**Kick-off: site cargo robot**

We need a small wheeled cargo robot that follows a worker around a building site with materials. It will sell from our catalogue to university labs and small building firms. Labs will bolt on their own equipment and track it with ceiling cameras; builders will leave it out in the rain. Plan for 150 a year. It is a mid-priced product, so cost matters, but not ahead of repair with stock parts.

Targets:
- 75 kg of cargo at 1 m/s, on 24 V, with 400 W of rated drive power.
- At most 750 mm wide, for site doors. Loaded, it turns round in a 1.3 m corridor.
- Loading edge no higher than 750 mm. At most 80 kg empty.
- Crosses sills and hoses 20 mm high and climbs ramps of 1 in 12.
- With its power lost it stands on 15 degrees. The stop button halts it within 0.3 m and leaves the computer on.
- It will drive into walls. Take 1,000 N on either end, in the middle or at a corner, and on anything that stands further out, without lasting damage.
- IP44. No marks on finished floors.
- Two hours of mixed work on a charge. Batteries are changed on site without tools, lifting no more than 10 kg at a time.

It must carry:
- a Euro crate, 600 × 400 × 220 mm;
- two laser scanners, 50 × 50 × 70 mm high, with a 270 degree view and two M3 threads 40 mm apart underneath. They must see anything 120 mm high ahead and behind;
- a computer, 170 × 130 × 55 mm, kept dry.

We are a sheet-metal and machining shop. There is no money for moulds or casting tools, and two fitters build everything with hand tools.

# The design

**Four tyres that have to skid**

I budget 61 kg for the machine, but adding up the pieces comes nearer 69 kg, so I calculate with that. With 75 kg of cargo the floor carries 144 kg × 9.81 = 1,413 N.

The 20 mm sill settles the wheels. Two driven wheels and castors would turn easily. But a pair of 200 mm castors under half the weight needs 707 × 60/80 = 530 N to climb the sill, and the driven pair grips with only 707 × 0.6 = 424 N. A steered axle would have to shunt in a 1.3 m corridor. I take four driven wheels of 330 mm without steering. The same sum gives 707 × 79/145 = 385 N, and the front pair also pulls itself up.

The price is skidding. With a wheelbase of 510 mm and a track of 556 mm, one side needs friction × 1,413/2 × 510/754 × 0.165 = friction × 79 Nm, or 47 to 59 Nm at 0.6 to 0.75. Half of 400 W at 58 rpm, which is 1 m/s, gives 33 Nm. So each side gets a gearmotor rated at 33 Nm with a peak of 82 Nm, and turns on the spot last only seconds. The ramp takes about 10 Nm a side plus rolling drag.

The wheels are bought complete, with grey non-marking pneumatic tyres.

**Two motors in a 414 mm hull**

Four motors would put two of them where the batteries must sit low. I use one per side at the front axle and a toothed belt to the rear. Each gearmotor is 232 mm long with brake and encoder, so end to end they need 464 mm. Offset gearheads let one lean forward and the other back, and the 68 mm cans pass with 31 mm between them. Each motor rides on its axle by a hollow shaft. A 150 mm torque arm puts 82/0.15 = 547 N into a cross bar through a soft bush, so nothing needs aligning.

If a front wheel hangs free, the belt takes everything: 82/0.028 = 2.9 kN, hence carbon cord, 21 mm wide. The axle is only 32 mm above the inside floor. A 22-tooth pulley with its belt reaches 29.7 mm; 32 teeth would go through the floor. The path is 2 × 510 + 22 × 8 = 1,196 mm, so a stock 1,200 mm belt goes on slack, and a 75 mm roller on an eccentric tightens it to 800 N a span. At that 2.9 kN the slack span goes loose, as 2 × 800 N is less, so tension and torque limit have to be worked out against jumping teeth.

Each axle is C45, turned and ground, on two 6204 bearings in a housing that reaches into the rim. On a front axle at rated torque, the belt's 1,600 N and the torque arm's 220 N put up to (1,600 × 63 + 220 × 89)/33 = 3.6 kN on the inner bearing. At a rating of about 13 kN that is some 13,000 hours of straight driving; skidding shortens it. The axle bends with (1,600 × 30 + 220 × 56)/785 = 77 MPa at that bearing; doubled for the shoulder's notch, that is still under C45's fatigue limit of about 280.

**A dry box from flat sheet**

A bolted profile frame with panels would have a joint to seal at every edge. At 150 a year without moulds, I weld the hull from laser-cut, folded 5052: one 3 mm pan, two 4 mm side plates, and 3 mm ledges and headers round the openings. This asks for constant thickness and open flanges. Inside each wall a 6 mm stiffener has both housing seats bored in one set-up, which keeps the axles parallel. Housings and hubs are turned from 6061.

The large openings on top and on the slopes close on 3 mm foam, squeezed to 2 mm against spacer rings, or against push-in buffers under the battery lid. The computer sits in a bay 296 × 411 × 155 mm under its own flanged cover.

The rear hatch leaves about 92 mm in plan between deck and sill. A one-piece 24 V pack, 156 mm deep, would not pass. Two upright 12 V blocks, 77 mm deep and 6.5 kg each, go through one at a time by their lifting loops. Two quarter-turn latches, a cam-buckle strap and two plugs are all hand-worked.

On top, a 5 mm 6061 deck lies on two T-slot rails, and the crate on a T-slot carrier that takes other M5 equipment. Cargo centred in the crate puts 395 N on the rear spacer, which bends the deck with 40,000/1,250 = 32 MPa, counting only 300 mm of its width. All 736 N over that spacer would make it 60, against a yield of 240. Ten reflective markers serve the cameras.

**What meets the wall first**

Both drives at peak push with 2 × 82/0.165 = 994 N. The bumpers are S355 tube, 22 × 3 mm. At the tip, 157 mm outside its arm, 1,000 N gives 157,000/453 = 347 MPa at the screw hole, just under the yield of 355 but without the hole's notch. So the corner isn't shown to hold: the tube needs a thicker wall, or the hole another place. A 2 mm wall would see 440.

The scanners hang under the bumpers, and their shelves stand 38 mm ahead of them. I accept that for the view. The tyres shadow each scanner sideways, and the two fields meet about 1.9 m out from the robot's centreline. Shelves flush with the bumpers would push that to 3.6 m. If the hanging bracket's 5 mm face took a bump on the shelf alone, it would bend at 178,000/774 = 230 MPa, against a yield of 193, so a 6 mm stay leads the push into the belly. With each sheet 1 mm thinner, bracket and stay would start to yield at about 1,000 N. The stay gains least from its extra millimetre, so together they should stand about 1,000 × 6/5 = 1,200 N. But beside the welds the yield drops to about 90 MPa, so the stay's section and seams have to be worked out again.

**Wires, building and service**

Drive current runs in 6 mm² leads through fuses and a contactor to two bought drivers, bolted to the belly for cooling. The stop button and key open one loop that drops the contactor and both spring-applied brakes; the computer has its own feed. No cable crosses a moving joint. Belt guards and clips keep the wires off the belts, and each kind of lead on the control board has its own plug.

The fitters start from the coated hull. Stiffeners go in through the open front, then the bumper arms are fitted, and complete axle units go in from outside. Belts slide on together with their pulleys; then come motors, cross bars, electrics, bay, covers, bumper tubes, scanners, wheels and deck. Batteries and lid are last. Belt tension is reset with two spanners through the hatch, with the batteries out.

**Check against the brief**

- 75 kg at 1 m/s, 24 V, 400 W: met on level floors and the ramp.
- Width: met, 670 mm.
- Corridor: the bumpers' bends sweep 1.09 m, so it fits. Slowed for bystanders, a half turn takes at least π × 0.278/0.15 = 5.8 s. Whether the motors finish it fully loaded in the seconds they have above their rating is to be tested. With friction above about 1.0 the robot may manage only an arc, which needs more room; for such floors the gearmotors' peak must rise.
- Loading edge: met, 640 mm, or 658 over the markers.
- Empty mass: met at an estimated 69 kg, though 8 kg over my budget. That leaves 11 kg for the front beam and side sensors.
- Sills: met for one at a time; I must ask the buyer whether two can lie under it at once. The lowest point, 32 mm up under the scanner shelves, passes a 20 mm sill with 12 mm to spare, less what the tyres squash. This low point makes it a poor machine for rough ground.
- Ramp: met, with an approach angle of 7 degrees against 4.8.
- Standing on 15 degrees: met. It needs 60 Nm, and the brakes give 2 × 0.5 × 79 = 79.
- Stopping: 479 N on 144 kg gives 0.15 m, plus the brakes' delay; to be tested. The computer stays on: met.
- 1,000 N: missed by my own estimates, and still to be tested. I estimate that the bay liner yields locally from about 700 N on the front bumper, and the scanner bracket from about 1,200 N on its shelf, or sooner beside its welds. The bumper tube has no margin at its screw holes. None of them is made for a crash at full speed, and the buyer has yet to say whether one is expected. A stiffer beam behind the front wall must lead the bumper arms' push into the side plates instead of the liner. Its section and its fixing have to be worked out; it adds weight, and it may displace the scanners' sockets. The rear wall is built like the front one and has to be checked for the same push.
- IP44: to be tested. The joint between side plate and stiffener has no seal, so the fitters bed both faces of the bumper feet, the bearing housings' flanges and all screw and bolt heads outside the side plates in sealant, which makes an axle slower to change.
- Floor marks: the tyres are a non-marking grade, but they scrub in every turn; to be tested.
- Two hours: 480 Wh × 0.8 / 2 h = 192 W, of which electronics and brakes take about 70; to be tested.
- Battery change: met, 6.5 kg a block and no tools.
- Crate: met. Computer: it fits; whether it stays dry is to be tested with IP44.
- Scanners: their windows lie 74 to 104 mm above the floor, so ahead and behind is met. The blind triangles at the sides remain, and a turn on the spot can swing a bumper into someone standing there. A short-range sensor on each side must hold back or stop the turn while anyone is within the bumpers' sweep, but not for the walls of a 1.3 m corridor, 0.1 m beyond it. At full speed the bumpers' bends come round at 1 m/s × 545/278 = 2 m/s, too fast to stop for someone who steps in, so the control board holds the wheels to 0.15 m/s in turns on the spot, which is 0.15 × 545/278 = 0.3 m/s at the bends. The sensor's type and place have to be worked out, and the stop in a turn tested with it. The model below has neither the side sensors nor the front beam yet, and both hold up its release.
- Following a worker: scanners and computer are aboard, but the software isn't in the model and has to be worked out and tested.
- Repair: wheels, belts, bearings and seals are stock parts; whether the gearmotor is one has to be settled with its maker.
- Cost: not costed; parts and hours have to be priced before release.

One more weak spot: screw holes in the T-slot bars leave only 4 − 2.75 = 1.25 mm to the neighbouring slots. Whether that bears the screws' clamping has to be calculated, or the bars need a larger section.

design.py (build123d, millimetres) builds the pieces and their assembly, and ends with product, the parts list, where each made piece names the folder of its shop programs. Its other words: bodies: what moves as one, the first standing still; joins: how the copies of a body hold; joints: a tree, each at 0 in the pose drawn; after: joints that move first; holds_by: the pair that keeps a setting, or hand, or load; stops: copies that meet at the end of a range; couples: gears, screws, belts and cables; rolls: how it runs on the floor; cables: drawn only; order: each copy with the way it comes from, and how far; show: about six seconds of the product at work; along: threaded on before the wire is fixed; carries: the load of its use; yearly: how many are made in a year; spec: the ratings, loads, sizes and flows of such a product; drives: what moves each axis; tools: tool points with their payload. Part 1 of 4:

FILE: design.py
"""Skid-steer site carrier: a Husky A200 base with deck, crate and two low laser scanners.

x is to the robot's right, y forward, z up. "end" is +1 at the front and -1 at the rear, "side" +1 on the right.
"""
from copy import deepcopy
from math import acos, atan2, cos, degrees, hypot, radians, sin, tan

from build123d import *


# ---------------------------------------------------------------- standards
CLEAR = {3: 3.4, 4: 4.5, 5: 5.5, 6: 6.6, 8: 9}  # ISO 273 clearance holes
CLINCH = {3: (4.2, 6.3, 1.5), 4: (5.4, 7.9, 2), 5: (6.4, 8.7, 2), 6: (8.7, 11, 4)}  # clinch nuts: hole, body, height
CAP_HEAD = {3: 5.5, 5: 8.5, 6: 10, 8: 13}  # ISO 4762
BUTTON_HEAD = {3: 5.7, 4: 7.6, 5: 9.5, 6: 10.5}  # ISO 7380
SINK = {5: 11.2}  # ISO 10642
STUD_D, STUD_L, STANDOFF_D = 4, 10, 4.2
WASHER_T = 1.6  # ISO 7089, M8
COUNTERBORE = 9  # for an M5 cap screw
LEAD_IN = 0.5
EDGE_BREAK = 0.3  # on the cut edges of deck, side plates, lid, covers and carrier front; small sheets are tumbled
ENDS = SIDES = (1, -1)

# ---------------------------------------------------------------- hull
HULL_HALF, HULL_T, SIDE_T, HULL_R = 207, 3, 4, 4  # half the inside width; pan, side plates and bend radius
SHEET_T, THIN_T, SHEET_R = 2, 1.5, 2  # end covers; liner, bay cover, tray and guards; bend radius
BELLY, CHIN, KNEE, TOP = 130, 170, 245, 365  # heights
NOSE = 402
SHOULDER = NOSE - (TOP - KNEE)
S45 = sin(radians(45))
FLOOR = BELLY + HULL_T
OUTSIDE = HULL_HALF + SIDE_T
PAN_NOSE = NOSE - SHEET_T
COVER_W, COVER_START, LID_END, CHIN_RUN = 413, 2, 168, 50  # runs are measured down the slope or chin
SCREW_X, SCREW_RUNS, CHIN_SCREW_RUN = 193, (76, 136), 26
SLOPE_SCREWS = [(side * SCREW_X, run) for side in SIDES for run in SCREW_RUNS]
HEADER_SCREWS = [(x, 14) for x in (-150, -50, 50, 150)]  # along the front cover's top seam
CHIN_SCREWS = [(side * SCREW_X, CHIN_SCREW_RUN) for side in SIDES]
NOSE_SCREWS = [(side * SCREW_X, 204) for side in SIDES]
# All foam is soft semi-closed-cell EPDM, 12 kPa at most when squeezed by a third
GASKET_T, GASKET_GAP, GASKET_W, LID_SEAL = 3, 2, 14, 4  # free and squeezed; width under screwed covers and under the lid
LIMITER_D, RAIL_LIMITER_D = 8, 15  # the rings in the foam that the screws tighten on
LEDGE_DEPTH = SHEET_T + GASKET_GAP
LEDGE_W, LEDGE_START, LEDGE_END, HATCH_HALF = 28, 154, 155, 108  # the ledges end against the pan's sills
LEDGE_TOP = TOP - THIN_T - GASKET_GAP
HEADER_Y, LIP_RUN, HEADER_HALF = 252, {1: 24, -1: 16}, {1: HULL_HALF - LEDGE_W, -1: HATCH_HALF}  # a header joins the ledges at each shoulder
TIE_Y, TIE_Z, TIE_D = 240, 348, 16
TIE_PLAY = 0.5  # a tie bar slides in between the welded and coated walls, and its screws draw them onto it
TIE_L = 2 * HULL_HALF - TIE_PLAY
END_THREAD = 15  # M6 in the ends of tie bars
BAY_L, BAY_W, BAY_H = 296, 411, 155
BAY_FLOOR = TOP - BAY_H
LINER_END, LINER_SCREW_Y = 281, 180
LINER_SCREWS = [(side * SCREW_X, end * LINER_SCREW_Y) for end in ENDS for side in SIDES]
BAY_SCREWS = [(side * 64, end * LINER_SCREW_Y) for end in ENDS for side in SIDES]
BAY_COVER, BAY_FLANGE, BAY_EXIT = (2 * (OUTSIDE + SHEET_R), 382), 12, (160, 70)  # inside its flanges, their height, the radio lead's grommet
BREATHER_AT = (0, -215)  # over the battery
DRAINS, DRAIN_D = [(-60, end * 342) for end in ENDS], 8
PORT_X, PORT_ZS, PORT_HOLE, PORT_ROOM, PORT_L = -142, (225, 192), 12.3, 19, 38  # M12 sockets to IEC 61076-2-101 for a scanner's data and supply

# ---------------------------------------------------------------- rear lid and panels
PANEL_X, PANEL_RUN, WINDOW_W, WINDOW_L, PANEL_LAP = 148, 79, 46, 132, 2
PANEL_T, PANEL_GASKET_T, PANEL_SCREW_RUNS = 1.5, 0.6, (20, 135)  # the gasket is squeezed to 0.5
WELL_W, WELL_RUNS = 36, (27, 128)  # opening behind each panel
BUTTON_RUN, KEY_RUN, PANEL_HOLE = 42, 80, 22.3  # IEC 60947-5-1 mounting hole
LATCH_X, LATCH_RUN, BEZEL_H, KNOB_SIZE = 81, 43, 3, (8, 44, 14)
LATCH_DEPTH, LATCH_FLATS, SPINDLE_D, SPINDLE_SQUARE, CAM_T, CAM_W, CAM_REACH = 18, 20, 12, 8, 2.5, 16, 35
HOOK_START, HOOK_TOE, HOOK_RISE, HOOK_PLAY, LID_TILT = 132, 165, 30, 0.5, 20  # runs; the toe's angle; the lid tilts about the toe
HOOK_STUDS = [(x, 141) for x in (-90, 0, 90)]
STATUS_SIZE, STATUS_RUN, STATUS_STANDOFF = (30, 60), 96, 10
FILM_SIZE, FILM_T = (36, 68), 0.25
STATUS_HOLES = [(-9, -25), (-9, 25)]
CHARGE_LAMPS = [(6, -24 + 14 * k) for k in range(4)]
STATE_LAMPS = [(-9, -14 + 14 * k) for k in range(3)]
STATUS_SOCKET, LAMP_HOLE, SEGMENT = (5, 26), 5.4, (7, 11)

# ---------------------------------------------------------------- wheels
WHEELBASE, TRACK, AXLE_Z = 510, 556, 165
AXLE_Y = WHEELBASE / 2
TYRE_HALF, CROWN_HALF, CROWN_DROP, LUG_H, LUGS = 57, 22, 7, 10, 18  # tyre 13 x 5.00-6
LUG_W, LUG_SWEEP = 17, 44
SIDEWALL_RIBS = [(98, 50, 3), (136, 54, 2)]  # radius, distance from the middle, radius of the section
BEAD_R, BEAD_HALF, RIM_R, RIM_T = 76, 42, 89, 2  # 6 inch bead seat
WHEEL_PCD, CAP_PCD, CAP_T, CAP_D = 92, 32, 5, 43  # the rim's bore passes over the coated cap

# ---------------------------------------------------------------- axle units; *_AT is the distance from the centre plane
STIFFENER_T, STIFFENER_ENDS, STIFFENER_SPAN = 6, (-305, 305), (-31, 70)  # span: below and above the axle
STIFFENER_AT = HULL_HALF - STIFFENER_T
STIFFENER_WINDOWS, STIFFENER_WINDOW, STIFFENER_WAIST = [(-94, 4), (0, 4), (94, 4)], (78, 34), (312, 39)  # the waist passes under the bay
SHAFT_D, BEARING_D, BEARING_W = 20, 47, 14  # bearing 6204, housing H7
SEAT_D, SLIP_D, COLLAR_D = 20.01, 19.98, 26  # k6 under the bearings, g6 under hub and pulley
COLLAR_FILLET, BEARING_CORNER = 0.8, 1  # ground with the seats; the bearing's corner, to ISO 15, clears it
SHIM_D, SHIM_T = 28, 1.2  # DIN 988, between pulley and floating bearing: the circlip at the axle's inner end retains all three
SPIGOT_D, SPIGOT_PLAY, BARREL_D, HOUSING_L = 54, 0.04, 60, 58
FLANGE_D, FLANGE_FLATS, FLANGE_T = 90, 64, 10
SPIGOT_L = STIFFENER_T + SIDE_T
HOUSING_HOLES = [(x, y) for x in (-34, 34) for y in (-16, 16)]
FLOATING_AT, FIXED_AT, SEAL_AT = 202, 235, 252
SLEEVE_AT, SLEEVE_D = FIXED_AT + BEARING_W, 25
BORE_GROOVE_D, BORE_GROOVE_W, BORE_CLIP_T = 49.5, 1.85, 1.75  # DIN 472, 47
SHAFT_GROOVE_D, SHAFT_GROOVE_W, SHAFT_CLIP_T = 19, 1.3, 1.2  # DIN 471, 20
BORE_GROOVES = [FIXED_AT - BORE_GROOVE_W - STIFFENER_AT, SLEEVE_AT - STIFFENER_AT]
HUB_AT, HUB_L, HUB_D, HUB_FLANGE_D, HUB_FLANGE = 260, 32, 43.9, 112, (8, 20)
RIM_BORE, RIM_AT, CAP_AT = 44, HUB_AT + HUB_FLANGE[1], HUB_AT + HUB_L
CAP_THREAD, AXLE_THREAD, HUB_WINDOW, HUB_WINDOW_PCD = 11, 19, 20, 78
DRIVE_AXLE_AT, IDLE_AXLE_AT, AXLE_END = 83, 157, CAP_AT - 0.5
KEY_W, KEY_SUNK, KEYWAY_H, KEY_L, MOTOR_KEY_L = 6, 3.5, 2.8, 28, 56  # DIN 6885 A; the motor's key bears 26 MPa at rated torque and 66 at peak
HUB_KEY_AT, PULLEY_KEY_AT, MOTOR_KEY_AT = 275.5, 181.5, 128  # middles

# ---------------------------------------------------------------- belts and gearmotors
BELT_PITCH, BELT_W, BELT_BACK, BELT_TOOTH, TEETH = 8, 21, 2.4, 3.2, 22  # 8MGT-1200-21: its carbon cord bears the 2.9 kN of peak torque
PULLEY_R, PULLEY_AT, PULLEY_W, PULLEY_L = 27.3, 163, 32, 37.6
BELT_AT = PULLEY_AT + PULLEY_W / 2
# Without the roller the belt's path is 1196, which leaves 4 of slack for fitting; half a turn of the eccentric sets it from 1198.5 to 1203
IDLER_Y, IDLER_RISE, IDLER_D, IDLER_L, IDLER_THROW = -192, 47, 75, 28, 5
IDLER_AT = BELT_AT - IDLER_L / 2
IDLER_BORE, IDLER_BEARING_D, IDLER_BEARING_W, IDLER_SEAT_D, IDLER_WAIST = 25, 37, 7, 36.98, 34  # bearing 6805, seats M7
IDLER_WINDOW, IDLER_WINDOW_PCD = 12, 56
IDLER_PIN_D, IDLER_SHOULDER_D, IDLER_FOOT_D, IDLER_FOOT_L, IDLER_PIN_AT = 24.98, 28, 34, 6, 156
IDLER_FLATS, IDLER_FLATS_L, IDLER_GROOVE_D, IDLER_CLIP_AT = 22, 6, 23.9, IDLER_AT - 0.1  # spanner size; groove to DIN 471, 25
IDLER_BEARINGS_AT = (IDLER_AT, IDLER_AT + IDLER_L - IDLER_BEARING_W)
IDLER_BOLT, IDLER_BOLT_L, IDLER_BOLT_HOLE, BOLT_SQUARE = (IDLER_Y - IDLER_THROW, IDLER_RISE), 70, 8.2, 8.4  # DIN 603 M8: its square neck sits in the wall
# Each gearmotor rides on its axle by its hollow shaft, and leans on a tie bar through its torque arm: 550 N at peak
OUTPUT_D, OUTPUT_AT, MOTOR_AT, MOTOR_FLANGE, PILOT_D = 30, 88, 150, (72, 52), 38
TORQUE_ARM_L, TORQUE_ARM_W, TORQUE_ARM_T, FORK_L, FORK_SEAT, FORK_MOUTH, BUSH_D, BUSH_L = 150, 44, 6, 8, 25.8, 25, 26, 20
BUSH_RIM_D, BUSH_GROOVE = 32, (7, 9)  # its groove, at the floor and at the mouth, keeps the bush in the fork
MOTOR_HOLES = [(x, y) for x in (-29, 29) for y in (-19, 19)]
MOTOR_OFFSET = 70 * S45  # sideways and up: the two motors lean opposite ways and pass each other
GEARHEAD_L, MOTOR_L, MOTOR_D, BRAKE_L, BRAKE_D, ENCODER_L, ENCODER_D = 60, 120, 68, 32, 56, 20, 50
BRAKE_AT, BRAKE_LUG = MOTOR_AT - GEARHEAD_L - MOTOR_L, 26

# ---------------------------------------------------------------- bumpers and scanners
BUMPER_Y, BUMPER_Z, BUMPER_D, BUMPER_WALL = 484, 225, 22, 3
BUMPER_STRAIGHT, BUMPER_R, BUMPER_BEND, BUMPER_TIP = 420, 44, 35, 34
ARM_X, ARM_D, ARM_L, ARM_THREAD = 112, 20, 72, 19
ARMS = [(side * ARM_X, BUMPER_Z) for side in SIDES]
PLATE_T, FOOT_SIZE, FOOT_DROP = 5, (24, 40), 8
BACKING_SIZE, BACKING_Y = (254, 24), PAN_NOSE - HULL_T - PLATE_T
ARM_Y = PAN_NOSE + PLATE_T
COPE = BUMPER_Y - ARM_Y  # from the arm's root to the tube's axis
HANGER_Y, HANGER_SUNK = 438, 7
SCANNER_Y, SHELF_Z, SHELF_T, SHELF_R = 476, 40, 6, 57
SCANNER_W, SCANNER_BASE, SCANNER_H, SCANNER_CAP = 50, 34, 70, 6
SCANNER_HOLES = [(-20, 0), (20, 0)]
SHELF_BACK, FACE_Y, FACE_T, FACE_R, CHEEK_T, STEM_HALF, BRACKET_KNEE = 407, 444, 5, 7, 4, 22, 68  # the knee is measured from the shelf
FACE_LEAN, WING_LEAN, WING_SWEEP, WING_ENDS, BEND_RUN, HEAD_RUN = 20, 38, 40, (41, 63), 7, 12
HEAD_Z, HEAD_SIZE = BUMPER_Z - ARM_D / 2 - FACE_T, (248, 62)  # the face folds back under both arms
LEAD_Z, LEAD_HOLE, CHEEK_HOLE_AT = SHELF_Z + 18, 20, (430, 81)  # the scanner's leads pass face and cheek, one's M12 plug beside the other lead
STAY_YS, STAY_T, STAY_R, STAY_SCREWS = (434, 413, 354, 320), 6, 9, [(-11, 332), (11, 332)]  # ends and bends of the stay from shelf to belly

# ---------------------------------------------------------------- deck, carrier and crate
PROFILE, SLOT_W, SLOT_LIP, SLOT_ROOM, SLOT_DEPTH, PROFILE_BORE = 20, 6.2, 1.8, 11, 6, 4.2  # T-slot 20 x 20, slot 6
RAIL_Y, RAIL_L = 262, 2 * OUTSIDE
DECK_Z = TOP + PROFILE
DECK_TOP = DECK_Z + PLATE_T
DECK_HALF, DECK_REAR, DECK_FRONT, DECK_CORNER = 295, -295, 450, (60, 80)
HANDLE_SLOTS = [((222, 428), (270, 364)), ((172, 428), (262, 308))]
HANDLE_W = 24
DECK_SCREWS = [(x, end * RAIL_Y) for end in ENDS for x in (-170, 0, 170)]
CARRIER_X, CARRIER_YS, CARRIER_FRONT_L, SPACER_T, SPACER_YS = 140, (-180, 335), 400, 10, (-125, 318)
CARRIER_W, CARRIER_L = 2 * CARRIER_X + PROFILE, CARRIER_YS[1] - CARRIER_YS[0]
CARRIER_Z = DECK_TOP + SPACER_T + PROFILE / 2
CARRIER_SCREWS = [(side * CARRIER_X, y) for side in SIDES for y in SPACER_YS]
CRATE_W, CRATE_L, CRATE_H, CRATE_Y = 400, 600, 220, 80
CRATE_Z = CARRIER_Z + PROFILE / 2
CRATE_RIB, CRATE_T, CRATE_FLOOR, CRATE_FOOT = 14, 3, 4, 16
CRATE_BANDS, CRATE_END_RIBS, CRATE_SIDE_RIBS, HAND_HOLE = (CRATE_FOOT, 160, 194, CRATE_H - CRATE_T), (-150, 150), (-248, -83, 83, 248), 126
CRATE_SCREWS = [(side * CARRIER_X, y) for side in SIDES for y in (-235, 215)]
DECK_MARKERS = [(265, -200), (267, 96), (-267, -255), (-265, 261), (40, 432), (-40, 432)]
CRATE_MARKERS = [(45, 293), (-45, 293), (170, -293), (-170, -293)]
MARKER_D = 16
RADIO_AT, RADIO_SIZE, RADIO_HOLES = (250, 190), (76, 110, 22), [(0, -40), (0, 40)]
ANTENNA_AT, ANTENNA_L, ANTENNA_LEAN = (-10, 22), 150, 4
BLOCK_SIZE, BLOCKS = (250, 120, 250), [(-28, -70, 0), (-42, 135, 90)]  # x, y, turn

# ---------------------------------------------------------------- electrics
FOOT_T = 3  # mounting feet of the bought units
BATTERY_SIZE, BATTERY_Y, PAD_T, MAT_T = (181, 77, 167), -234, 6, 2  # two 12 V blocks, each with its own loop, fuse and plug, pass the hatch one by one
TERMINAL_X, TERMINAL_Y, TERMINAL_D, TERMINAL_L = 78, 27, 14, 10
BATTERY_FUSE_X, BATTERY_FUSE_SIZE = 41, (46, 20, 10)
LOOP_T, LOOP_H, LOOP_HALF = 1, 20, 45  # the lifting loop's webbing, and the height and half width of its grip
PACK_L = 2 * BATTERY_SIZE[1] + MAT_T
TRAY_W, TRAY_L, TRAY_H, TRAY_LIP = BATTERY_SIZE[0] + 10, PACK_L + 10, 92, 23
BATTERY_Z = FLOOR + THIN_T + PAD_T
BATTERY_TOP = BATTERY_Z + BATTERY_SIZE[2]
TRAY_STUDS = [(x, y) for x in (-60, 60) for y in (-64, 64)]
STRAP_W, STRAP_T, STRAP_SLOT, STRAP_BAR = 25, 1.5, 4, 14  # each end of the strap is looped through a slot in a lip
PLUG_AT, PLUG_SIZE, PLUG_PITCH, PLUG_HOLE = (-338, 200), (37, 48, 16), 19.1, 3.7  # y, z on each wall of the tray; housing SB50
PLUG_L, PLUG_POLE, PLUG_STUDS = 33, 8, [(side * PLUG_PITCH / 2, 0) for side in SIDES]
FUSE_AT, FUSE_SIZE, FUSE_STUDS = (30, 192), (70, 30, 20), [(-42, 0), (42, 0)]  # x, z on the rear wall, just under the hatch
DRIVERS_AT, DRIVER_SIZE = [(-40, 95), (40, 95)], (44, 70, 28)  # for the right and the left motor
DRIVER_STUDS, DRIVER_POLES = [(x, y) for x in (-29, 29) for y in (-38, 38)], (-6, 6)
CONTACTOR_AT, CONTACTOR_D, CONTACTOR_H, CONTACTOR_STUDS = (104, -100), 40, 50, [(0, -28), (0, 28)]
BUS_AT, BUS_SIZE, BUS_STUDS = (68, -20), (74, 26, 26), [(-44, 0), (44, 0)]
WAY_PITCH, WAY_ROW = 12, 8
WAYS = [BUS_AT[0] + WAY_PITCH * (k - 2.5) for k in range(6)]  # drive plus, minus, drive plus, minus, logic plus, logic plus behind 3 A
PRECHARGE_FUSE_AT, PRECHARGE_FUSE_SIZE = (WAYS[0], -68), (14, 30, 24)
GUARD_X, GUARD_L, GUARD_H, GUARD_FOOT, GUARD_STUDS = 158, 290, 71, 24, [(-15, -110), (-15, 110)]
BOARD_AT, BOARD_SIZE, BOARD_T, BOARD_R, BOARD_HOLE, BOARD_STANDOFF = (-60, -50), (120, 80), 1.6, 2, 3.2, 10
BOARD_HOLES = [(x, y) for x in (-55, 0, 55) for y in (-35, 35)]
BOARD_Z = BELLY + BOARD_STANDOFF
JST = {"PH": (2, 3.9, 4.5, 8), "XH": (2.5, 4.9, 5.8, 10), "VH": (3.96, 3.9, 8.5, 16.5)}  # pitch, length beyond the pins, width, height with the plug
SOCKETS = {"right encoder": (-38, 33), "right driver": (-17, 33), "left driver": (17, 33), "left encoder": (38, 33), "supply": (50, 0),
           "stop loop": (38, -33), "coil": (17, -33), "panel": (-17, -33), "serial": (-38, -33),
           "right brake": (50, -11), "left brake": (50, -22), "drive rail": (-50, 23)}
# Each kind of lead has a series and a number of poles of its own; only right and left twins, with one pin-out, share a plug
SOCKET_KINDS = {"Supply socket": ("VH", 2, ["supply"]), "Brake socket": ("XH", 2, ["right brake", "left brake"]), "Coil socket": ("XH", 3, ["coil"]),
                "Board socket": ("XH", 4, ["right encoder", "left encoder"]), "Precharge socket": ("XH", 5, ["drive rail"]), "Loop socket": ("XH", 6, ["stop loop"]),
                "Serial socket": ("PH", 3, ["serial"]), "Panel socket": ("PH", 4, ["panel"]), "Driver socket": ("PH", 5, ["right driver", "left driver"])}
PLUGS = {name: (series, poles) for series, poles, names in SOCKET_KINDS.values() for name in names}
STATUS_PLUG, SUPPLY_PIN_HOLE = ("XH", 4), 1.7
COMPUTER_AT, COMPUTER_SIZE = (40, 70), (170, 130, 55)
COMPUTER_STUDS = [(x, y) for x in (-93, 93) for y in (-50, 50)]
IMU_AT, IMU_SIZE, IMU_STUDS = (0, -55), (30, 36, 16), [(-22, 0), (22, 0)]
CONVERTERS_AT, CONVERTER_SIZE, CONVERTER_STUDS = [(-40, 322), (-40, 268)], (60, 44, 26), [(-37, 0), (37, 0)]  # x, z on the bay's rear wall
OUTLETS_AT, OUTLETS_SIZE, OUTLETS_STUDS = (sum(WAYS[3:5]) / 2, 295), (70, 80, 30), [(-42, 0), (42, 0)]
CABLE_CLIPS, CABLE_RISE = [(DRIVERS_AT[0][0], 165), (DRIVERS_AT[0][0], 260), (DRIVERS_AT[1][0], 165)], 15
WALL_CLIP_YS, WALL_CLIP_Z = (300, 210), 250  # on the left side plate: they keep the front scanner's leads off belt and pulley
RADIO_LOOP_XS, RADIO_LOOP_Y, RADIO_LOOP_Z, CLIP_DROP, CLIP_REACH = (236, 276), -30, 312, 6, 10  # the radio lead's loop hangs midway between the tyres
DECK_CLIPS = [(RADIO_LOOP_XS[k] - CLIP_REACH, y) for k, y in ((0, 0), (1, 0), (1, 75))]
GROMMET_HOLE, GROMMET_X, GROMMET_Z = 20, {1: -175, -1: PORT_X}, 238
FLOOR_GROMMETS = [(OUTLETS_AT[0], BUS_AT[1] + WAY_ROW), (BOARD_AT[0] + SOCKETS["serial"][0], BOARD_AT[1] + SOCKETS["serial"][1])]

UP, DOWN = (Align.CENTER, Align.CENTER, Align.MIN), (Align.CENTER, Align.CENTER, Align.MAX)


# ---------------------------------------------------------------- work planes
def slope(end, depth=0):
    """On an end's slope, or depth under it: z points out and y runs downhill from the shoulder."""
    return Plane((0, end * SHOULDER, TOP), (end, 0, 0), (0, end, 1)).offset(-depth)


def chin(end, depth=0):
    return Plane((0, end * NOSE, CHIN), (end, 0, 0), (0, end, -1)).offset(-depth)


def facing(end, y):
    """Upright at y, looking toward that end; its y is the height."""
    return Plane((0, y, 0), (-end, 0, 0), (0, end, 0))


def across(side, y, z=AXLE_Z):
    """On the centre plane, with z pointing out through that side and y up."""
    return Plane((0, y, z), (0, side, 0), (side, 0, 0))


def downhill(run, depth=0):
    """(y, z) of a point of the front slope."""
    return SHOULDER + (run - depth) * S45, TOP - (run + depth) * S45


def around(at, points):
    return [(at[0] + x, at[1] + y) for x, y in points]


UNIT_STUDS = [*around(DRIVERS_AT[0], DRIVER_STUDS), *around(DRIVERS_AT[1], DRIVER_STUDS), *around(CONTACTOR_AT, CONTACTOR_STUDS), *around(BUS_AT, BUS_STUDS)]
SHEET_STUDS = [(side * (GUARD_X + x), y) for side in SIDES for x, y in GUARD_STUDS] + around((0, BATTERY_Y), TRAY_STUDS)
PAN_STUDS = UNIT_STUDS + SHEET_STUDS
TIES = [(TIE_Y, TIE_Z), (-TIE_Y, TIE_Z), (AXLE_Y, AXLE_Z + TORQUE_ARM_L)]
TRAY_WALL_STUDS = around(PLUG_AT, PLUG_STUDS)
BAY_FLOOR_STUDS = around(COMPUTER_AT, COMPUTER_STUDS) + around(IMU_AT, IMU_STUDS)
BAY_WALL_STUDS = [*around(CONVERTERS_AT[0], CONVERTER_STUDS), *around(CONVERTERS_AT[1], CONVERTER_STUDS), *around(OUTLETS_AT, OUTLETS_STUDS)]
WALL_BOLTS = [p for end in ENDS for p in around((end * AXLE_Y, 0), HOUSING_HOLES)]


# ---------------------------------------------------------------- shared sketches and features
def outline(points, plane=Plane.XZ, radius=0):
    with BuildSketch(plane) as sketch:
        with BuildLine():
            Polyline(*points, close=True)
        make_face()
        if radius:
            fillet(sketch.vertices(), radius)
    return sketch.sketch


def pads(plane, points, size, radius):
    with BuildSketch(plane) as sketch:
        with Locations(*points):
            RectangleRounded(*size[:2], radius)
    return sketch.sketch


def flatted(diameter, flats, plane=Plane.XY):
    with BuildSketch(plane) as sketch:
        Circle(diameter / 2)
        Rectangle(flats, 2 * diameter, mode=Mode.INTERSECT)
    return sketch.sketch


def folded(points, thickness, radius, plane=Plane.YZ):
    """The section of a folded sheet: the metal lies left of the line through the points."""
    line = [Vector(p) for p in points]
    ways = [(b - a).normalized() for a, b in zip(line, line[1:])]
    lefts = [Vector(-w.Y, w.X) for w in [ways[0], *ways, ways[-1]]]
    other = [p + (a + b) * (thickness / (1 + a.dot(b))) for p, a, b in zip(line, lefts, lefts[1:])]
    with BuildSketch(plane) as sketch:
        Polygon(*line, *other[::-1], align=None)
        for k in range(1, len(line) - 1):
            outer, inner = (line[k], other[k]) if ways[k - 1].cross(ways[k]).Z > 0 else (other[k], line[k])
            fillet(sketch.vertices().sort_by_distance(inner)[0], radius)
            fillet(sketch.vertices().sort_by_distance(outer)[0], radius + thickness)
    return sketch.sketch


def holes(plane, points, diameter, depth):
    """Round holes, sunk from the plane against its z."""
    with Locations(*[plane.location * Pos(*p) for p in points]):
        Cylinder(diameter / 2, depth, align=DOWN, mode=Mode.SUBTRACT)


def tapped(plane, points, size, depth):
    """Blind threads, with the tap drill's hole running on below them."""
    holes(plane, points, size, depth)
    holes(plane, points, *tap_drill(size, depth))


def tap_drill(size, depth):
    return {4: 3.3, 5: 4.2, 6: 5, 8: 6.8}[size], depth + size / 2


def level(z):
    return Plane.XY.offset(z)


def circle_of(diameter, start=0):
    """Four holes on a pitch circle."""
    return [(diameter / 2 * cos(radians(start + a)), diameter / 2 * sin(radians(start + a))) for a in range(0, 360, 90)]


def bush(bore, diameter, length, edge=LEAD_IN):
    """The half section of a ring with all its edges broken."""
    a, b = bore / 2, diameter / 2
    return outline([(a, edge), (a + edge, 0), (b - edge, 0), (b, edge), (b, length - edge), (b - edge, length), (a + edge, length), (a, length - edge)])


UNDERSIDE = Plane((0, 0, 0), (1, 0, 0), (0, 0, -1))
MIDDLE = [(0, 0)]


# ---------------------------------------------------------------- hull, TIG welded; its sheets share the robot's datum
def square_hole(points, thickness):
    extrude(pads(Plane.XY, points, 2 * [BOLT_SQUARE + 0.3], 0.5), thickness, mode=Mode.SUBTRACT)


def make_side_plate():
    half = [(NOSE - CHIN + BELLY, BELLY), (NOSE, CHIN), (NOSE, KNEE), (SHOULDER, TOP)]
    with BuildPart() as plate:
        extrude(outline(half + [(-y, z) for y, z in half[::-1]], Plane.XY, 4), SIDE_T, dir=(0, 0, 1))
        holes(level(SIDE_T), [(end * AXLE_Y, AXLE_Z) for end in ENDS], SPIGOT_D + 0.5, SIDE_T)
        holes(level(SIDE_T), around((0, AXLE_Z), WALL_BOLTS) + TIES, CLEAR[6], SIDE_T)
        square_hole(around((0, AXLE_Z), [IDLER_BOLT]), SIDE_T)
    return plate.part


def nose_holes(end, screw_hole, port_hole):
    """What passes through a cover and the pan behind it."""
    face, depth = facing(end, end * NOSE), SHEET_T + HULL_T
    holes(face, ARMS, CLEAR[8], depth)
    holes(face, [(-end * PORT_X, z) for z in PORT_ZS], port_hole, depth)
    holes(face, NOSE_SCREWS, screw_hole, depth)
    holes(chin(end), CHIN_SCREWS, screw_hole, depth + 1)


def make_belly_pan():
    corner = CHIN + SHEET_T * tan(radians(22.5))
    sill = [downhill(run, LEDGE_DEPTH) for run in ((PAN_NOSE - SHOULDER) / S45 + LEDGE_DEPTH, LEDGE_END)]
    half = [(PAN_NOSE - corner + BELLY, BELLY), (PAN_NOSE, corner), *sill]
    with BuildPart() as pan:
        extrude(folded([(-y, z) for y, z in half[::-1]] + half, HULL_T, HULL_R), HULL_HALF, both=True)
        for end in ENDS:
            nose_holes(end, CLINCH[4][0], PORT_HOLE)
        holes(level(FLOOR), PAN_STUDS, STUD_D, HULL_T)
        holes(facing(-1, -PAN_NOSE), around(FUSE_AT, FUSE_STUDS), STUD_D, HULL_T)
        holes(level(FLOOR), around(BOARD_AT, BOARD_HOLES), STANDOFF_D, HULL_T)
        holes(level(FLOOR), [(x, end * y) for end in ENDS for x, y in STAY_SCREWS], CLINCH[6][0], HULL_T)
        holes(level(FLOOR), DRAINS, DRAIN_D, HULL_T)
    return pan.part


def panel_well(plane, x):
    return pads(plane, [(x, sum(WELL_RUNS) / 2)], (WELL_W, WELL_RUNS[1] - WELL_RUNS[0]), 3)


def shoulder_strip(inner, outer, run, start):
    """Lies under the liner from start, and down the slope to run; drawn at the front."""
    line = [downhill(run, LEDGE_DEPTH), (SHOULDER + TOP - LEDGE_TOP - LEDGE_DEPTH / S45, LEDGE_TOP), (start, LEDGE_TOP)]
    extrude(folded(line, HULL_T, HULL_R, Plane.YZ.offset((inner + outer) / 2)), abs(outer - inner) / 2, both=True)


def ledge(inner, outer, screw_x):
    """A shelf inside a side plate, for the liner, a rail and a cover."""
    shoulder_strip(inner, outer, LEDGE_END, LEDGE_START)
    holes(level(LEDGE_TOP), [(screw_x, LINER_SCREW_Y)], CLINCH[4][0], HULL_T)
    holes(level(LEDGE_TOP), [(screw_x, RAIL_Y)], CLINCH[5][0], HULL_T)


def make_front_header():
    with BuildPart() as header:
        shoulder_strip(-HEADER_HALF[1], HEADER_HALF[1], LIP_RUN[1], HEADER_Y)
        holes(slope(1), HEADER_SCREWS, CLINCH[4][0], 2 * LEDGE_DEPTH)
    return header.part


def make_rear_header():
    with BuildPart() as header:
        shoulder_strip(-HEADER_HALF[-1], HEADER_HALF[-1], LIP_RUN[-1], HEADER_Y)
    return header.part


def make_front_ledge():
    with BuildPart() as part:
        ledge(-LEDGE_W / 2, LEDGE_W / 2, 0)
        holes(slope(1), [(0, run) for run in SCREW_RUNS], CLINCH[4][0], 2 * LEDGE_DEPTH)
    return part.part


def make_left_ledge():
    with BuildPart() as part:
        ledge(HATCH_HALF, HULL_HALF, SCREW_X)
        extrude(panel_well(slope(1), PANEL_X), -2 * LEDGE_DEPTH, mode=Mode.SUBTRACT)
        holes(slope(1), [(PANEL_X, run) for run in PANEL_SCREW_RUNS], CLINCH[3][0], 2 * LEDGE_DEPTH)
    return part.part


def make_right_ledge():
    return mirror(make_left_ledge(), Plane.YZ)


def make_tie_bar():
    with BuildPart() as bar:
        Cylinder(TIE_D / 2, TIE_L, align=UP)
        for face in (UNDERSIDE, level(TIE_L)):
            tapped(face, MIDDLE, 6, END_THREAD)
    return bar.part


def make_stiffener():
    (rear, front), (low, high), (gap, waist) = STIFFENER_ENDS, STIFFENER_SPAN, STIFFENER_WAIST
    corners = [(front, low), (front, high), (gap / 2, high), (gap / 2, waist), (-gap / 2, waist), (-gap / 2, high), (rear, high), (rear, low)]
    with BuildPart() as plate:
        extrude(outline(corners, Plane.XY, 8), STIFFENER_T, dir=(0, 0, 1))
        extrude(pads(Plane.XY, STIFFENER_WINDOWS, STIFFENER_WINDOW, 12), STIFFENER_T, mode=Mode.SUBTRACT)
        holes(level(STIFFENER_T), [(end * AXLE_Y, 0) for end in ENDS], SPIGOT_D, STIFFENER_T)
        holes(level(STIFFENER_T), WALL_BOLTS, CLINCH[6][0], STIFFENER_T)
        square_hole([IDLER_BOLT], STIFFENER_T)
    return plate.part


def make_bay_liner():
    half = [(BAY_L / 2, BAY_FLOOR), (BAY_L / 2, TOP), (LINER_END, TOP)]
    with BuildPart() as liner:
        extrude(folded(half[::-1] + [(-y, z) for y, z in half], THIN_T, SHEET_R), BAY_W / 2, both=True)
        for end in ENDS:
            holes(level(TOP), [(side * SCREW_X, end * RAIL_Y) for side in SIDES], CLEAR[5] + 0.5, THIN_T)
            holes(facing(-end, end * BAY_L / 2), [(end * GROMMET_X[end], GROMMET_Z)], GROMMET_HOLE, THIN_T)
        holes(level(TOP), LINER_SCREWS, CLEAR[4] + 0.5, THIN_T)
        holes(level(TOP), BAY_SCREWS, CLINCH[4][0], THIN_T)
        holes(level(TOP), [BREATHER_AT], PORT_HOLE, THIN_T)
        holes(level(BAY_FLOOR), FLOOR_GROMMETS, GROMMET_HOLE, THIN_T)
        holes(level(BAY_FLOOR), BAY_FLOOR_STUDS, STUD_D, THIN_T)
        holes(facing(1, -BAY_L / 2), [(-x, z) for x, z in BAY_WALL_STUDS], STUD_D, THIN_T)
    return liner.part


def make_liner_gasket():  # runs along both ledges and the header, under the rail
    inner, outer = SCREW_X - RAIL_LIMITER_D / 2 - 4, RAIL_Y + RAIL_LIMITER_D / 2 + 4
    half = [(inner, outer - GASKET_W), (inner, LEDGE_START), (HULL_HALF, LEDGE_START), (HULL_HALF, outer)]
    with BuildPart() as gasket:
        extrude(outline(half + [(-x, y) for x, y in half[::-1]], Plane.XY, 1), GASKET_T, dir=(0, 0, 1))
        holes(level(GASKET_T), [(side * SCREW_X, LINER_SCREW_Y) for side in SIDES], LIMITER_D, GASKET_T)
        holes(level(GASKET_T), [(side * SCREW_X, RAIL_Y) for side in SIDES], RAIL_LIMITER_D, GASKET_T)
    return gasket.part


# ---------------------------------------------------------------- covers and panels
CHIN_LINE = [(NOSE - CHIN_RUN * S45, CHIN - CHIN_RUN * S45), (NOSE, CHIN)]


def cover_openings(end):
    """A cover slips over the bumper's feet and the scanner's sockets."""
    nose_holes(end, CLEAR[4], PORT_ROOM)
    extrude(pads(facing(end, end * NOSE), around((0, -FOOT_DROP), ARMS), [s + 1 for s in FOOT_SIZE], 4), -SHEET_T, mode=Mode.SUBTRACT)


def make_front_cover():
    with BuildPart() as cover:
        extrude(folded([*CHIN_LINE, (NOSE, KNEE), downhill(COVER_START)], SHEET_T, SHEET_R), COVER_W / 2, both=True)
        cover_openings(1)
        holes(slope(1, -1), SLOPE_SCREWS + HEADER_SCREWS, CLEAR[4], LEDGE_DEPTH)
    return cover.part


def make_rear_cover():
    line = [(-y, z) for y, z in [*CHIN_LINE, (NOSE, KNEE - SHEET_T)]]
    with BuildPart() as cover:
        extrude(folded(line[::-1], SHEET_T, SHEET_R), COVER_W / 2, both=True)
        cover_openings(-1)
    return cover.part


def channel(width, height, plane):
    """The section of a thin sheet with both edges folded up."""
    return folded([(-width / 2, height), (-width / 2, 0), (width / 2, 0), (width / 2, height)], THIN_T, SHEET_R, plane)


def make_bay_cover():  # its ends are folded up, and its sides down over the side plates
    (width, length), relief = BAY_COVER, SHEET_R + THIN_T
    skirts = [(-width / 2, -BAY_FLANGE), (-width / 2, 0), (width / 2, 0), (width / 2, -BAY_FLANGE)]
    with BuildPart() as cover:
        extrude(folded(skirts, THIN_T, SHEET_R, Plane.XZ), length / 2 - relief, both=True)
        extrude(channel(length + 2 * THIN_T, BAY_FLANGE, Plane.YZ), width / 2 - relief, both=True)
        holes(level(THIN_T), LINER_SCREWS + BAY_SCREWS, CLEAR[4], THIN_T)
        holes(level(THIN_T), [BAY_EXIT], GROMMET_HOLE, THIN_T)
    return cover.part


def make_bay_gasket():
    with BuildPart() as gasket:
        extrude(pads(Plane.XY, MIDDLE, (2 * OUTSIDE, 2 * LINER_SCREW_Y + GASKET_W), 2), GASKET_T)
        extrude(pads(Plane.XY, MIDDLE, (2 * (HULL_HALF - SIDE_T), 2 * LINER_SCREW_Y - GASKET_W), 2), GASKET_T, mode=Mode.SUBTRACT)
        holes(level(GASKET_T), LINER_SCREWS + BAY_SCREWS, LIMITER_D, GASKET_T)
    return gasket.part


def make_battery_lid():
    with BuildPart() as lid:
        extrude(pads(Plane.XY, [(0, (COVER_START + LID_END) / 2)], (COVER_W, LID_END - COVER_START), 2), SHEET_T)
        extrude(pads(Plane.XY, [(side * PANEL_X, PANEL_RUN) for side in SIDES], (WINDOW_W, WINDOW_L), 4), SHEET_T, mode=Mode.SUBTRACT)
        for side in SIDES:
            extrude(flatted(PANEL_HOLE, LATCH_FLATS + 0.2, Plane.XY.shift_origin((side * LATCH_X, LATCH_RUN, 0))), SHEET_T, mode=Mode.SUBTRACT)
        holes(level(SHEET_T), HOOK_STUDS, STUD_D, SHEET_T)
        holes(level(SHEET_T), SLOPE_SCREWS, CLEAR[4], SHEET_T)
    return lid.part


def make_lid_hook():  # stiffens the lid's lower edge; its toe lies under the sill beyond the gasket, so that tilting lifts all the foam clear
    web, toe = LEDGE_END - HOOK_PLAY, -GASKET_GAP - HULL_T
    line = [(HOOK_TOE, toe), (web, toe - (HOOK_TOE - web) * tan(radians(HOOK_RISE))), (web, 0), (HOOK_START, 0)]
    with BuildPart() as hook:
        extrude(folded(line, THIN_T, SHEET_R), HATCH_HALF - HOOK_PLAY, both=True)
        holes(Plane.XY, HOOK_STUDS, CLEAR[4], THIN_T)
    return hook.part


def make_lid_buffer():
    neck, head, foot = CLEAR[4] / 2, BUTTON_HEAD[4] / 2, -SHEET_T - GASKET_GAP
    with BuildPart() as buffer:
        revolve(outline([(0, foot), (neck, foot), (neck + 0.6, -SHEET_T), (neck, -SHEET_T), (neck, 0), (head, 0), (head - 0.7, 1.4), (head / 2, 2.2), (0, 2.2)]), Axis.Z)
    return buffer.part


def foam_frame(inner, outer, opening, runs):
    """A closed gasket: half widths inside and outside, and the runs of its opening and of its outline."""
    for half, (start, stop), mode in ((outer, runs, Mode.ADD), (inner, opening, Mode.SUBTRACT)):
        extrude(pads(Plane.XY, [(0, (start + stop) / 2)], (2 * half, stop - start), 1), GASKET_T, mode=mode)


def make_front_gasket():
    top, half = HEADER_SCREWS[0][1], GASKET_W / 2
    with BuildPart() as gasket:
        foam_frame(SCREW_X - half, SCREW_X + half, (top + half, LEDGE_END + 2), (top - half, LID_END - 2))
        holes(level(GASKET_T), SLOPE_SCREWS + HEADER_SCREWS, LIMITER_D, GASKET_T)
    return gasket.part


def make_lid_gasket():  # 3,000 mm2: 36 N in all, and 23 N at the latches
    inner, top, bottom = HATCH_HALF + 2, LIP_RUN[-1] - 2, LEDGE_END + 1
    with BuildPart() as gasket:
        foam_frame(inner, inner + LID_SEAL, (top, bottom), (top - LID_SEAL, bottom + LID_SEAL))
    return gasket.part


def make_lamp_window():  # clear film over the lamps' holes
    with BuildPart() as window:
        extrude(pads(Plane.XY, MIDDLE, FILM_SIZE, 3), FILM_T)
    return window.part


def panel_blank(thickness):
    extrude(pads(Plane.XY, [(0, PANEL_RUN)], (WINDOW_W + 2 * PANEL_LAP, WINDOW_L + 2 * PANEL_LAP), 4), thickness)
    holes(level(thickness), [(0, run) for run in PANEL_SCREW_RUNS], CLEAR[3], thickness)


def make_panel_gasket():
    with BuildPart() as gasket:
        panel_blank(PANEL_GASKET_T)
        extrude(panel_well(Plane.XY, 0), PANEL_GASKET_T, mode=Mode.SUBTRACT)
    return gasket.part


def make_stop_panel():
    with BuildPart() as panel:
        panel_blank(PANEL_T)
        holes(level(PANEL_T), [(0, BUTTON_RUN), (0, KEY_RUN)], PANEL_HOLE, PANEL_T)
    return panel.part


def make_status_panel():
    with BuildPart() as panel:
        panel_blank(PANEL_T)
        holes(level(PANEL_T), [(0, BUTTON_RUN)], PANEL_HOLE, PANEL_T)
        holes(level(PANEL_T), around((0, STATUS_RUN), STATE_LAMPS), LAMP_HOLE, PANEL_T)
        extrude(pads(Plane.XY, around((0, STATUS_RUN), CHARGE_LAMPS), [s + 0.4 for s in SEGMENT], 1), PANEL_T, mode=Mode.SUBTRACT)
        holes(level(PANEL_T), around((0, STATUS_RUN), STATUS_HOLES), STANDOFF_D, PANEL_T)
    return panel.part


def panel_switch(head):
    """A 22 mm panel switch: contact body, threaded neck and the given half section of its head."""
    revolve(outline([(0, -38), (10, -38), (10, -14), (11, -14), (11, 0), *head]), Axis.Z)


def make_stop_button():
    with BuildPart() as button:
        panel_switch([(14.5, 0), (14.5, 6), (9, 6), (9, 12), (16, 12), (16, 24), (0, 24)])
        fillet(button.edges().sort_by(Axis.Z)[-1], 7)
    return button.part


def make_key_switch():
    with BuildPart() as switch:
        panel_switch([(13, 0), (13, 3), (11, 5), (0, 5)])
        extrude(pads(level(5), MIDDLE, (2, 9), 0.5), -12, mode=Mode.SUBTRACT)  # keyhole
    return switch.part


def make_power_button():
    with BuildPart() as button:
        panel_switch([(13.5, 0), (13.5, 2), (11.5, 4), (9.5, 4), (9.5, 3), (8.5, 3), (8.5, 5), (0, 5)])
    return button.part


def make_charge_lamp():
    with BuildPart() as lamp:
        extrude(pads(Plane.XY, MIDDLE, SEGMENT, 1), 9)
    return lamp.part


def make_state_lamp():
    with BuildPart() as lamp:
        Cylinder(2.9, 1, align=UP)
        Cylinder(2.5, 8.6, align=UP)
        fillet(lamp.edges().sort_by(Axis.Z)[-1], 2.3)
    return lamp.part


def make_latch():
    with BuildPart() as latch:
        extrude(pads(Plane.XY, MIDDLE, (34, 54), 16), BEZEL_H)
        fillet(latch.edges().group_by(Axis.Z)[-1], 2)
        extrude(flatted(22, LATCH_FLATS), -LATCH_DEPTH + 0.1)
        holes(level(BEZEL_H), MIDDLE, SPINDLE_D + 0.1, BEZEL_H + LATCH_DEPTH)
    return latch.part


def make_latch_knob():  # its wing is also the lid's pull
    with BuildPart() as knob:
        extrude(pads(level(BEZEL_H), MIDDLE, KNOB_SIZE, 3), KNOB_SIZE[2])
        fillet(knob.edges().group_by(Axis.Z)[-1], 2)
        with Locations((0, 0, BEZEL_H)):
            Cylinder(9, KNOB_SIZE[2], align=UP)
            Cylinder(SPINDLE_D / 2, BEZEL_H + LATCH_DEPTH, align=DOWN)
            Box(SPINDLE_SQUARE, SPINDLE_SQUARE, BEZEL_H + LATCH_DEPTH + CAM_T - 0.3, align=DOWN)
        holes(level(BEZEL_H + KNOB_SIZE[2]), MIDDLE, 12, 3)
        holes(UNDERSIDE.offset(LATCH_DEPTH + CAM_T), MIDDLE, 5, 13)
    return knob.part


def make_latch_button():
    with BuildPart() as button:
        Cylinder(6, 4, align=UP)
        chamfer(button.edges().sort_by(Axis.Z)[-1], 1)
    return button.part


def make_latch_catch():  # a cranked cam, whose ramps draw the lid down as it turns under the header
    lip, crank, half = -LEDGE_DEPTH - HULL_T, LIP_RUN[-1] - LATCH_RUN + 6, CAM_W / 2
    with BuildPart() as catch:
        extrude(folded([(9, -LATCH_DEPTH), (crank, -LATCH_DEPTH), (crank, lip), (-CAM_REACH, lip)], CAM_T, 1.5), half, both=True)
        for side in SIDES:
            extrude(outline([(side * 2, lip), (side * half, lip), (side * half, lip - 1.5)]), CAM_REACH, both=True, mode=Mode.SUBTRACT)
        Box(SPINDLE_SQUARE, SPINDLE_SQUARE, 2 * LATCH_DEPTH, align=DOWN, mode=Mode.SUBTRACT)
    return catch.part


# ---------------------------------------------------------------- axle units
def housing_section():
    """(radius, z) of the housing's outside, from the spigot's end to the barrel's."""
    spigot, flange, barrel, back = (SPIGOT_D - SPIGOT_PLAY) / 2, FLANGE_D / 2, BARREL_D / 2, SPIGOT_L + FLANGE_T
    return [(spigot - LEAD_IN, 0), (spigot, LEAD_IN), (spigot, SPIGOT_L), (flange, SPIGOT_L), (flange, back),
            (barrel, back), (barrel, HOUSING_L - 1), (barrel - 1, HOUSING_L)]

def make_bearing_housing():
    bore = BEARING_D / 2
    with BuildPart() as housing:
        revolve(outline([*housing_section(), (bore + LEAD_IN, HOUSING_L), (bore, HOUSING_L - LEAD_IN), (bore, LEAD_IN), (bore + LEAD_IN, 0)]), Axis.Z)
        Box(2 * FLANGE_D, FLANGE_FLATS, HOUSING_L, align=UP, mode=Mode.INTERSECT)
        for z in BORE_GROOVES:
            holes(level(z + BORE_GROOVE_W), MIDDLE, BORE_GROOVE_D, BORE_GROOVE_W)
        holes(level(SPIGOT_L + FLANGE_T), HOUSING_HOLES, CLEAR[6], FLANGE_T)
    return housing.part


def axle_diameters(start):
    """(diameter, from, to) along an axle, measured from the robot's centre plane."""
    collar = FLOATING_AT + BEARING_W
    return [(SLIP_D, start, FLOATING_AT), (SEAT_D, FLOATING_AT, collar), (COLLAR_D, collar, FIXED_AT), (SEAT_D, FIXED_AT, SLEEVE_AT), (SLIP_D, SLEEVE_AT, AXLE_END)]


IDLE_KEYS = [(HUB_KEY_AT, KEY_L), (PULLEY_KEY_AT, KEY_L)]
DRIVE_AXLE = (DRIVE_AXLE_AT, OUTPUT_AT, IDLE_KEYS + [(MOTOR_KEY_AT, MOTOR_KEY_L)])  # inner end, circlip groove, keys
IDLE_AXLE = (IDLE_AXLE_AT, PULLEY_AT, IDLE_KEYS)


def key_outline(at, length, x=0):
    with BuildSketch(Plane.YZ.offset(x)) as sketch:
        with Locations((0, at)):
            SlotOverall(length, KEY_W, rotation=90)
    return sketch.sketch


def keyway(bore, start, length):
    with Locations((0, 0, start)):
        Box(bore / 2 + KEYWAY_H, KEY_W, length, align=(Align.MIN, Align.CENTER, Align.MIN), mode=Mode.SUBTRACT)


def axle(start, groove, keys):
    with BuildPart() as shaft:
        revolve(outline([(0, start), *[(d / 2, z) for d, *span in axle_diameters(start) for z in span], (0, AXLE_END)]), Axis.Z)
        rims = shaft.edges().filter_by(GeomType.CIRCLE).sort_by(Axis.Z)
        chamfer([rims[0], rims[-1]], LEAD_IN)
        seat_ends = shaft.edges().filter_by(GeomType.CIRCLE).group_by(SortBy.RADIUS)[-2].sort_by(Axis.Z)
        fillet(seat_ends[1:3], COLLAR_FILLET)
        low = groove - SHAFT_GROOVE_W
        revolve(outline([(SHAFT_GROOVE_D / 2, low), (COLLAR_D / 2, low), (COLLAR_D / 2, groove), (SHAFT_GROOVE_D / 2, groove)]), Axis.Z, mode=Mode.SUBTRACT)
        for at, length in keys:
            extrude(key_outline(at, length, SHAFT_D / 2 - KEY_SUNK), KEY_W, mode=Mode.SUBTRACT)
        tapped(level(AXLE_END), MIDDLE, 8, AXLE_THREAD)
    return shaft.part


def make_drive_axle():
    return axle(*DRIVE_AXLE)


def make_idle_axle():
    return axle(*IDLE_AXLE)


def make_key(length):
    with BuildPart() as key:
        extrude(key_outline(0, length), KEY_W)
    return key.part


def make_axle_bearing_inner():
    with BuildPart() as ring:
        add(make_ring(SHAFT_D, 28.6, BEARING_W))
        fillet(ring.edges().filter_by(GeomType.CIRCLE).group_by(SortBy.RADIUS)[0], BEARING_CORNER)
    return ring.part


def make_seal_sleeve():
    with BuildPart() as sleeve:
        revolve(bush(SHAFT_D, SLEEVE_D, HUB_AT - SLEEVE_AT), Axis.Z)
    return sleeve.part


def make_lip_seal():
    lip, rim = SLEEVE_D / 2 - 0.2, BEARING_D / 2 + 0.1
    with BuildPart() as seal:
        revolve(outline([(rim, 0), (rim, 7), (lip + 2, 7), (lip, 2.5), (lip, 1.5), (lip + 2, 1), (lip + 3.5, 5), (rim - 2, 5), (rim - 2, 0)]), Axis.Z)
    return seal.part


def hub_section():
    boss, flange, (back, front) = HUB_D / 2, HUB_FLANGE_D / 2, HUB_FLANGE
    return [(boss - LEAD_IN, 0), (boss, LEAD_IN), (boss, back), (flange - LEAD_IN, back), (flange, back + LEAD_IN),
            (flange, front - LEAD_IN), (flange - LEAD_IN, front), (boss, front), (boss, HUB_L - LEAD_IN), (boss - LEAD_IN, HUB_L)]


def make_hub():
    bore = SHAFT_D / 2
    with BuildPart() as hub:
        revolve(outline([*hub_section(), (bore + LEAD_IN, HUB_L), (bore, HUB_L - LEAD_IN), (bore, LEAD_IN), (bore + LEAD_IN, 0)]), Axis.Z)
        keyway(SHAFT_D, 0, HUB_L)
        holes(level(HUB_L), circle_of(WHEEL_PCD), 8, HUB_L)
        holes(level(HUB_L), circle_of(HUB_WINDOW_PCD, 45), HUB_WINDOW, HUB_L)
        tapped(level(HUB_L), circle_of(CAP_PCD, 45), 5, CAP_THREAD)
    return hub.part


# ---------------------------------------------------------------- wheels
def make_hub_cap():
    with BuildPart() as cap:
        Cylinder(CAP_D / 2, CAP_T, align=UP)
        holes(level(CAP_T), MIDDLE, CLEAR[8], CAP_T)
        holes(level(CAP_T), circle_of(CAP_PCD, 45), CLEAR[5], CAP_T)
    return cap.part


def make_rim():
    """Two dished pressings back to back, with the valve; z = 0 is the middle of the tyre."""
    joint, well = RIM_AT + RIM_T - TRACK / 2, BEAD_R - 8
    with BuildPart() as rim:
        for way in (1, -1):
            line = [(RIM_BORE / 2, joint), (well, joint), (well + 2, way * 22), (BEAD_R, way * 28), (BEAD_R, way * BEAD_HALF),
                    (RIM_R - 4, way * BEAD_HALF), (RIM_R, way * (BEAD_HALF + 5))]
            revolve(folded(line[::way], RIM_T, 1.5, Plane.XZ), Axis.Z)
        holes(level(joint + RIM_T), circle_of(WHEEL_PCD), CLEAR[8], 2 * RIM_T)
        with Locations(Rot(0, 0, 225) * Pos(well - 10, 0, joint)):
            Cylinder(4, 26, align=UP)
    return rim.part


def crown_line(radius, half):
    """(radius, z) across a tread: level in the middle, falling to the shoulders."""
    drop = CROWN_DROP * (half - CROWN_HALF) / (TYRE_HALF - CROWN_HALF)
    return [(radius - drop, -half), (radius, -CROWN_HALF), (radius, CROWN_HALF), (radius - drop, half)]


def tread_band(inner, outer, half):
    return outline(crown_line(outer, half) + crown_line(inner, half)[::-1])


def chevrons(inner, outer, half):
    """Two rows of slanted lugs, half a pitch apart."""
    width, sweep = LUG_W / 2, LUG_SWEEP / 2
    spine = [(-sweep, -3), (sweep - 8, 34), (sweep, TYRE_HALF + 1)]
    lugs = []
    for way in (1, -1):
        plan = [(u - width, way * z) for u, z in spine] + [(u + width, way * z) for u, z in spine[::-1]]
        with BuildPart(mode=Mode.PRIVATE) as lug:
            revolve(tread_band(inner, outer, half).rotate(Axis.Z, -20), Axis.Z, 40)
            extrude(outline(plan, Plane.YZ), 2 * outer, dir=(1, 0, 0), mode=Mode.INTERSECT)
        lugs += [deepcopy(lug.solid()).rotate(Axis.Z, (k + way / 4) * 360 / LUGS) for k in range(LUGS)]
    add(lugs)


def make_tyre():
    crown, bulge, wall = AXLE_Z - LUG_H, 122, 6
    with BuildPart() as tyre:
        with BuildSketch(Plane.XZ):
            with BuildLine():
                outer, inner = Polyline(crown_line(crown, TYRE_HALF - wall)), Polyline(crown_line(crown - wall, TYRE_HALF - 2 * wall))
                for way in (1, -1):
                    bead = Polyline([(r, way * z) for r, z in [(RIM_R + 1, BEAD_HALF + 4), (RIM_R - 3, BEAD_HALF), (BEAD_R + 2, BEAD_HALF),
                                                               (BEAD_R, BEAD_HALF - 2), (BEAD_R, BEAD_HALF - 10), (RIM_R, BEAD_HALF - wall)]])
                    ThreePointArc(bead @ 0, (bulge, way * TYRE_HALF), outer @ (way > 0))
                    ThreePointArc(bead @ 1, (bulge, way * (TYRE_HALF - wall)), inner @ (way > 0))
            make_face()
            for radius, z, section in SIDEWALL_RIBS:
                with Locations((radius, z), (radius, -z)):
                    Circle(section)
        revolve(axis=Axis.Z)
        chevrons(crown - 4, crown + LUG_H, TYRE_HALF - 2)
    return tyre.part


# ---------------------------------------------------------------- belt drives
def make_pulley():
    flange = (PULLEY_W - BELT_W) / 2 - 1.5
    with BuildPart() as pulley:
        with BuildSketch():
            Circle(PULLEY_R)
            with PolarLocations(PULLEY_R, TEETH, 90):
                SlotOverall(2 * BELT_TOOTH + 0.6, 5.4, mode=Mode.SUBTRACT)
        extrude(amount=PULLEY_W)
        with Locations((0, 0, 0), (0, 0, PULLEY_W - flange)):
            Cylinder(PULLEY_R + BELT_BACK, flange, align=UP)
        Cylinder(COLLAR_D / 2 + 2, PULLEY_L, align=UP)
        holes(level(PULLEY_L), MIDDLE, SHAFT_D, PULLEY_L)
        chamfer(pulley.edges().filter_by(GeomType.CIRCLE).filter_by(lambda edge: abs(2 * edge.radius - SHAFT_D) < 0.01), 2 * LEAD_IN)
        keyway(SHAFT_D, 0, PULLEY_L)
    return pulley.part


def belt_dip(end):
    """The angle at which the upper span falls from that end's pulley to the roller."""
    run = AXLE_Y - end * IDLER_Y
    return 90 - degrees(atan2(IDLER_RISE, run) + acos((PULLEY_R + BELT_BACK + IDLER_D / 2) / hypot(run, IDLER_RISE)))


def upper_span(end, radius):
    """Where it leaves the pulley, and where it meets the roller."""
    normal = Vector(0, 1).rotate(Axis.Z, end * belt_dip(end))
    return Vector(end * AXLE_Y, 0) + normal * radius, Vector(IDLER_Y, IDLER_RISE) - normal * (PULLEY_R + BELT_BACK + IDLER_D / 2 - radius)


def belt_loop(radius):
    lowest = (IDLER_Y, IDLER_RISE - IDLER_D / 2 - PULLEY_R - BELT_BACK + radius)
    with BuildSketch() as loop:
        with BuildLine():
            Line((-AXLE_Y, -radius), (AXLE_Y, -radius))
            spans = [Line(*upper_span(end, radius)) for end in ENDS]
            ThreePointArc(spans[0] @ 1, lowest, spans[1] @ 1)
            for end, span in zip(ENDS, spans):
                ThreePointArc(span @ 0, (end * (AXLE_Y + radius), 0), (end * AXLE_Y, -radius))
        make_face()
    return loop.sketch


def make_belt():
    # teeth are drawn on the free spans only
    teeth = [Pos(-AXLE_Y + k * BELT_PITCH, -PULLEY_R - 1) for k in range(3, WHEELBASE // BELT_PITCH - 2)]
    for end in ENDS:
        start, stop = upper_span(end, PULLEY_R + 1)
        teeth += [Pos(start + (stop - start).normalized() * k * BELT_PITCH) * Rot(0, 0, 180 + end * belt_dip(end)) for k in range(3, int((stop - start).length / BELT_PITCH) + 1)]
    with BuildPart() as belt:
        with BuildSketch():
            add(belt_loop(PULLEY_R + BELT_BACK))
            add(belt_loop(PULLEY_R), mode=Mode.SUBTRACT)
            with Locations(*teeth):
                Trapezoid(5.6, BELT_TOOTH + 1, 70, align=(Align.CENTER, Align.MIN))
        extrude(amount=BELT_W / 2, both=True)
    return belt.part
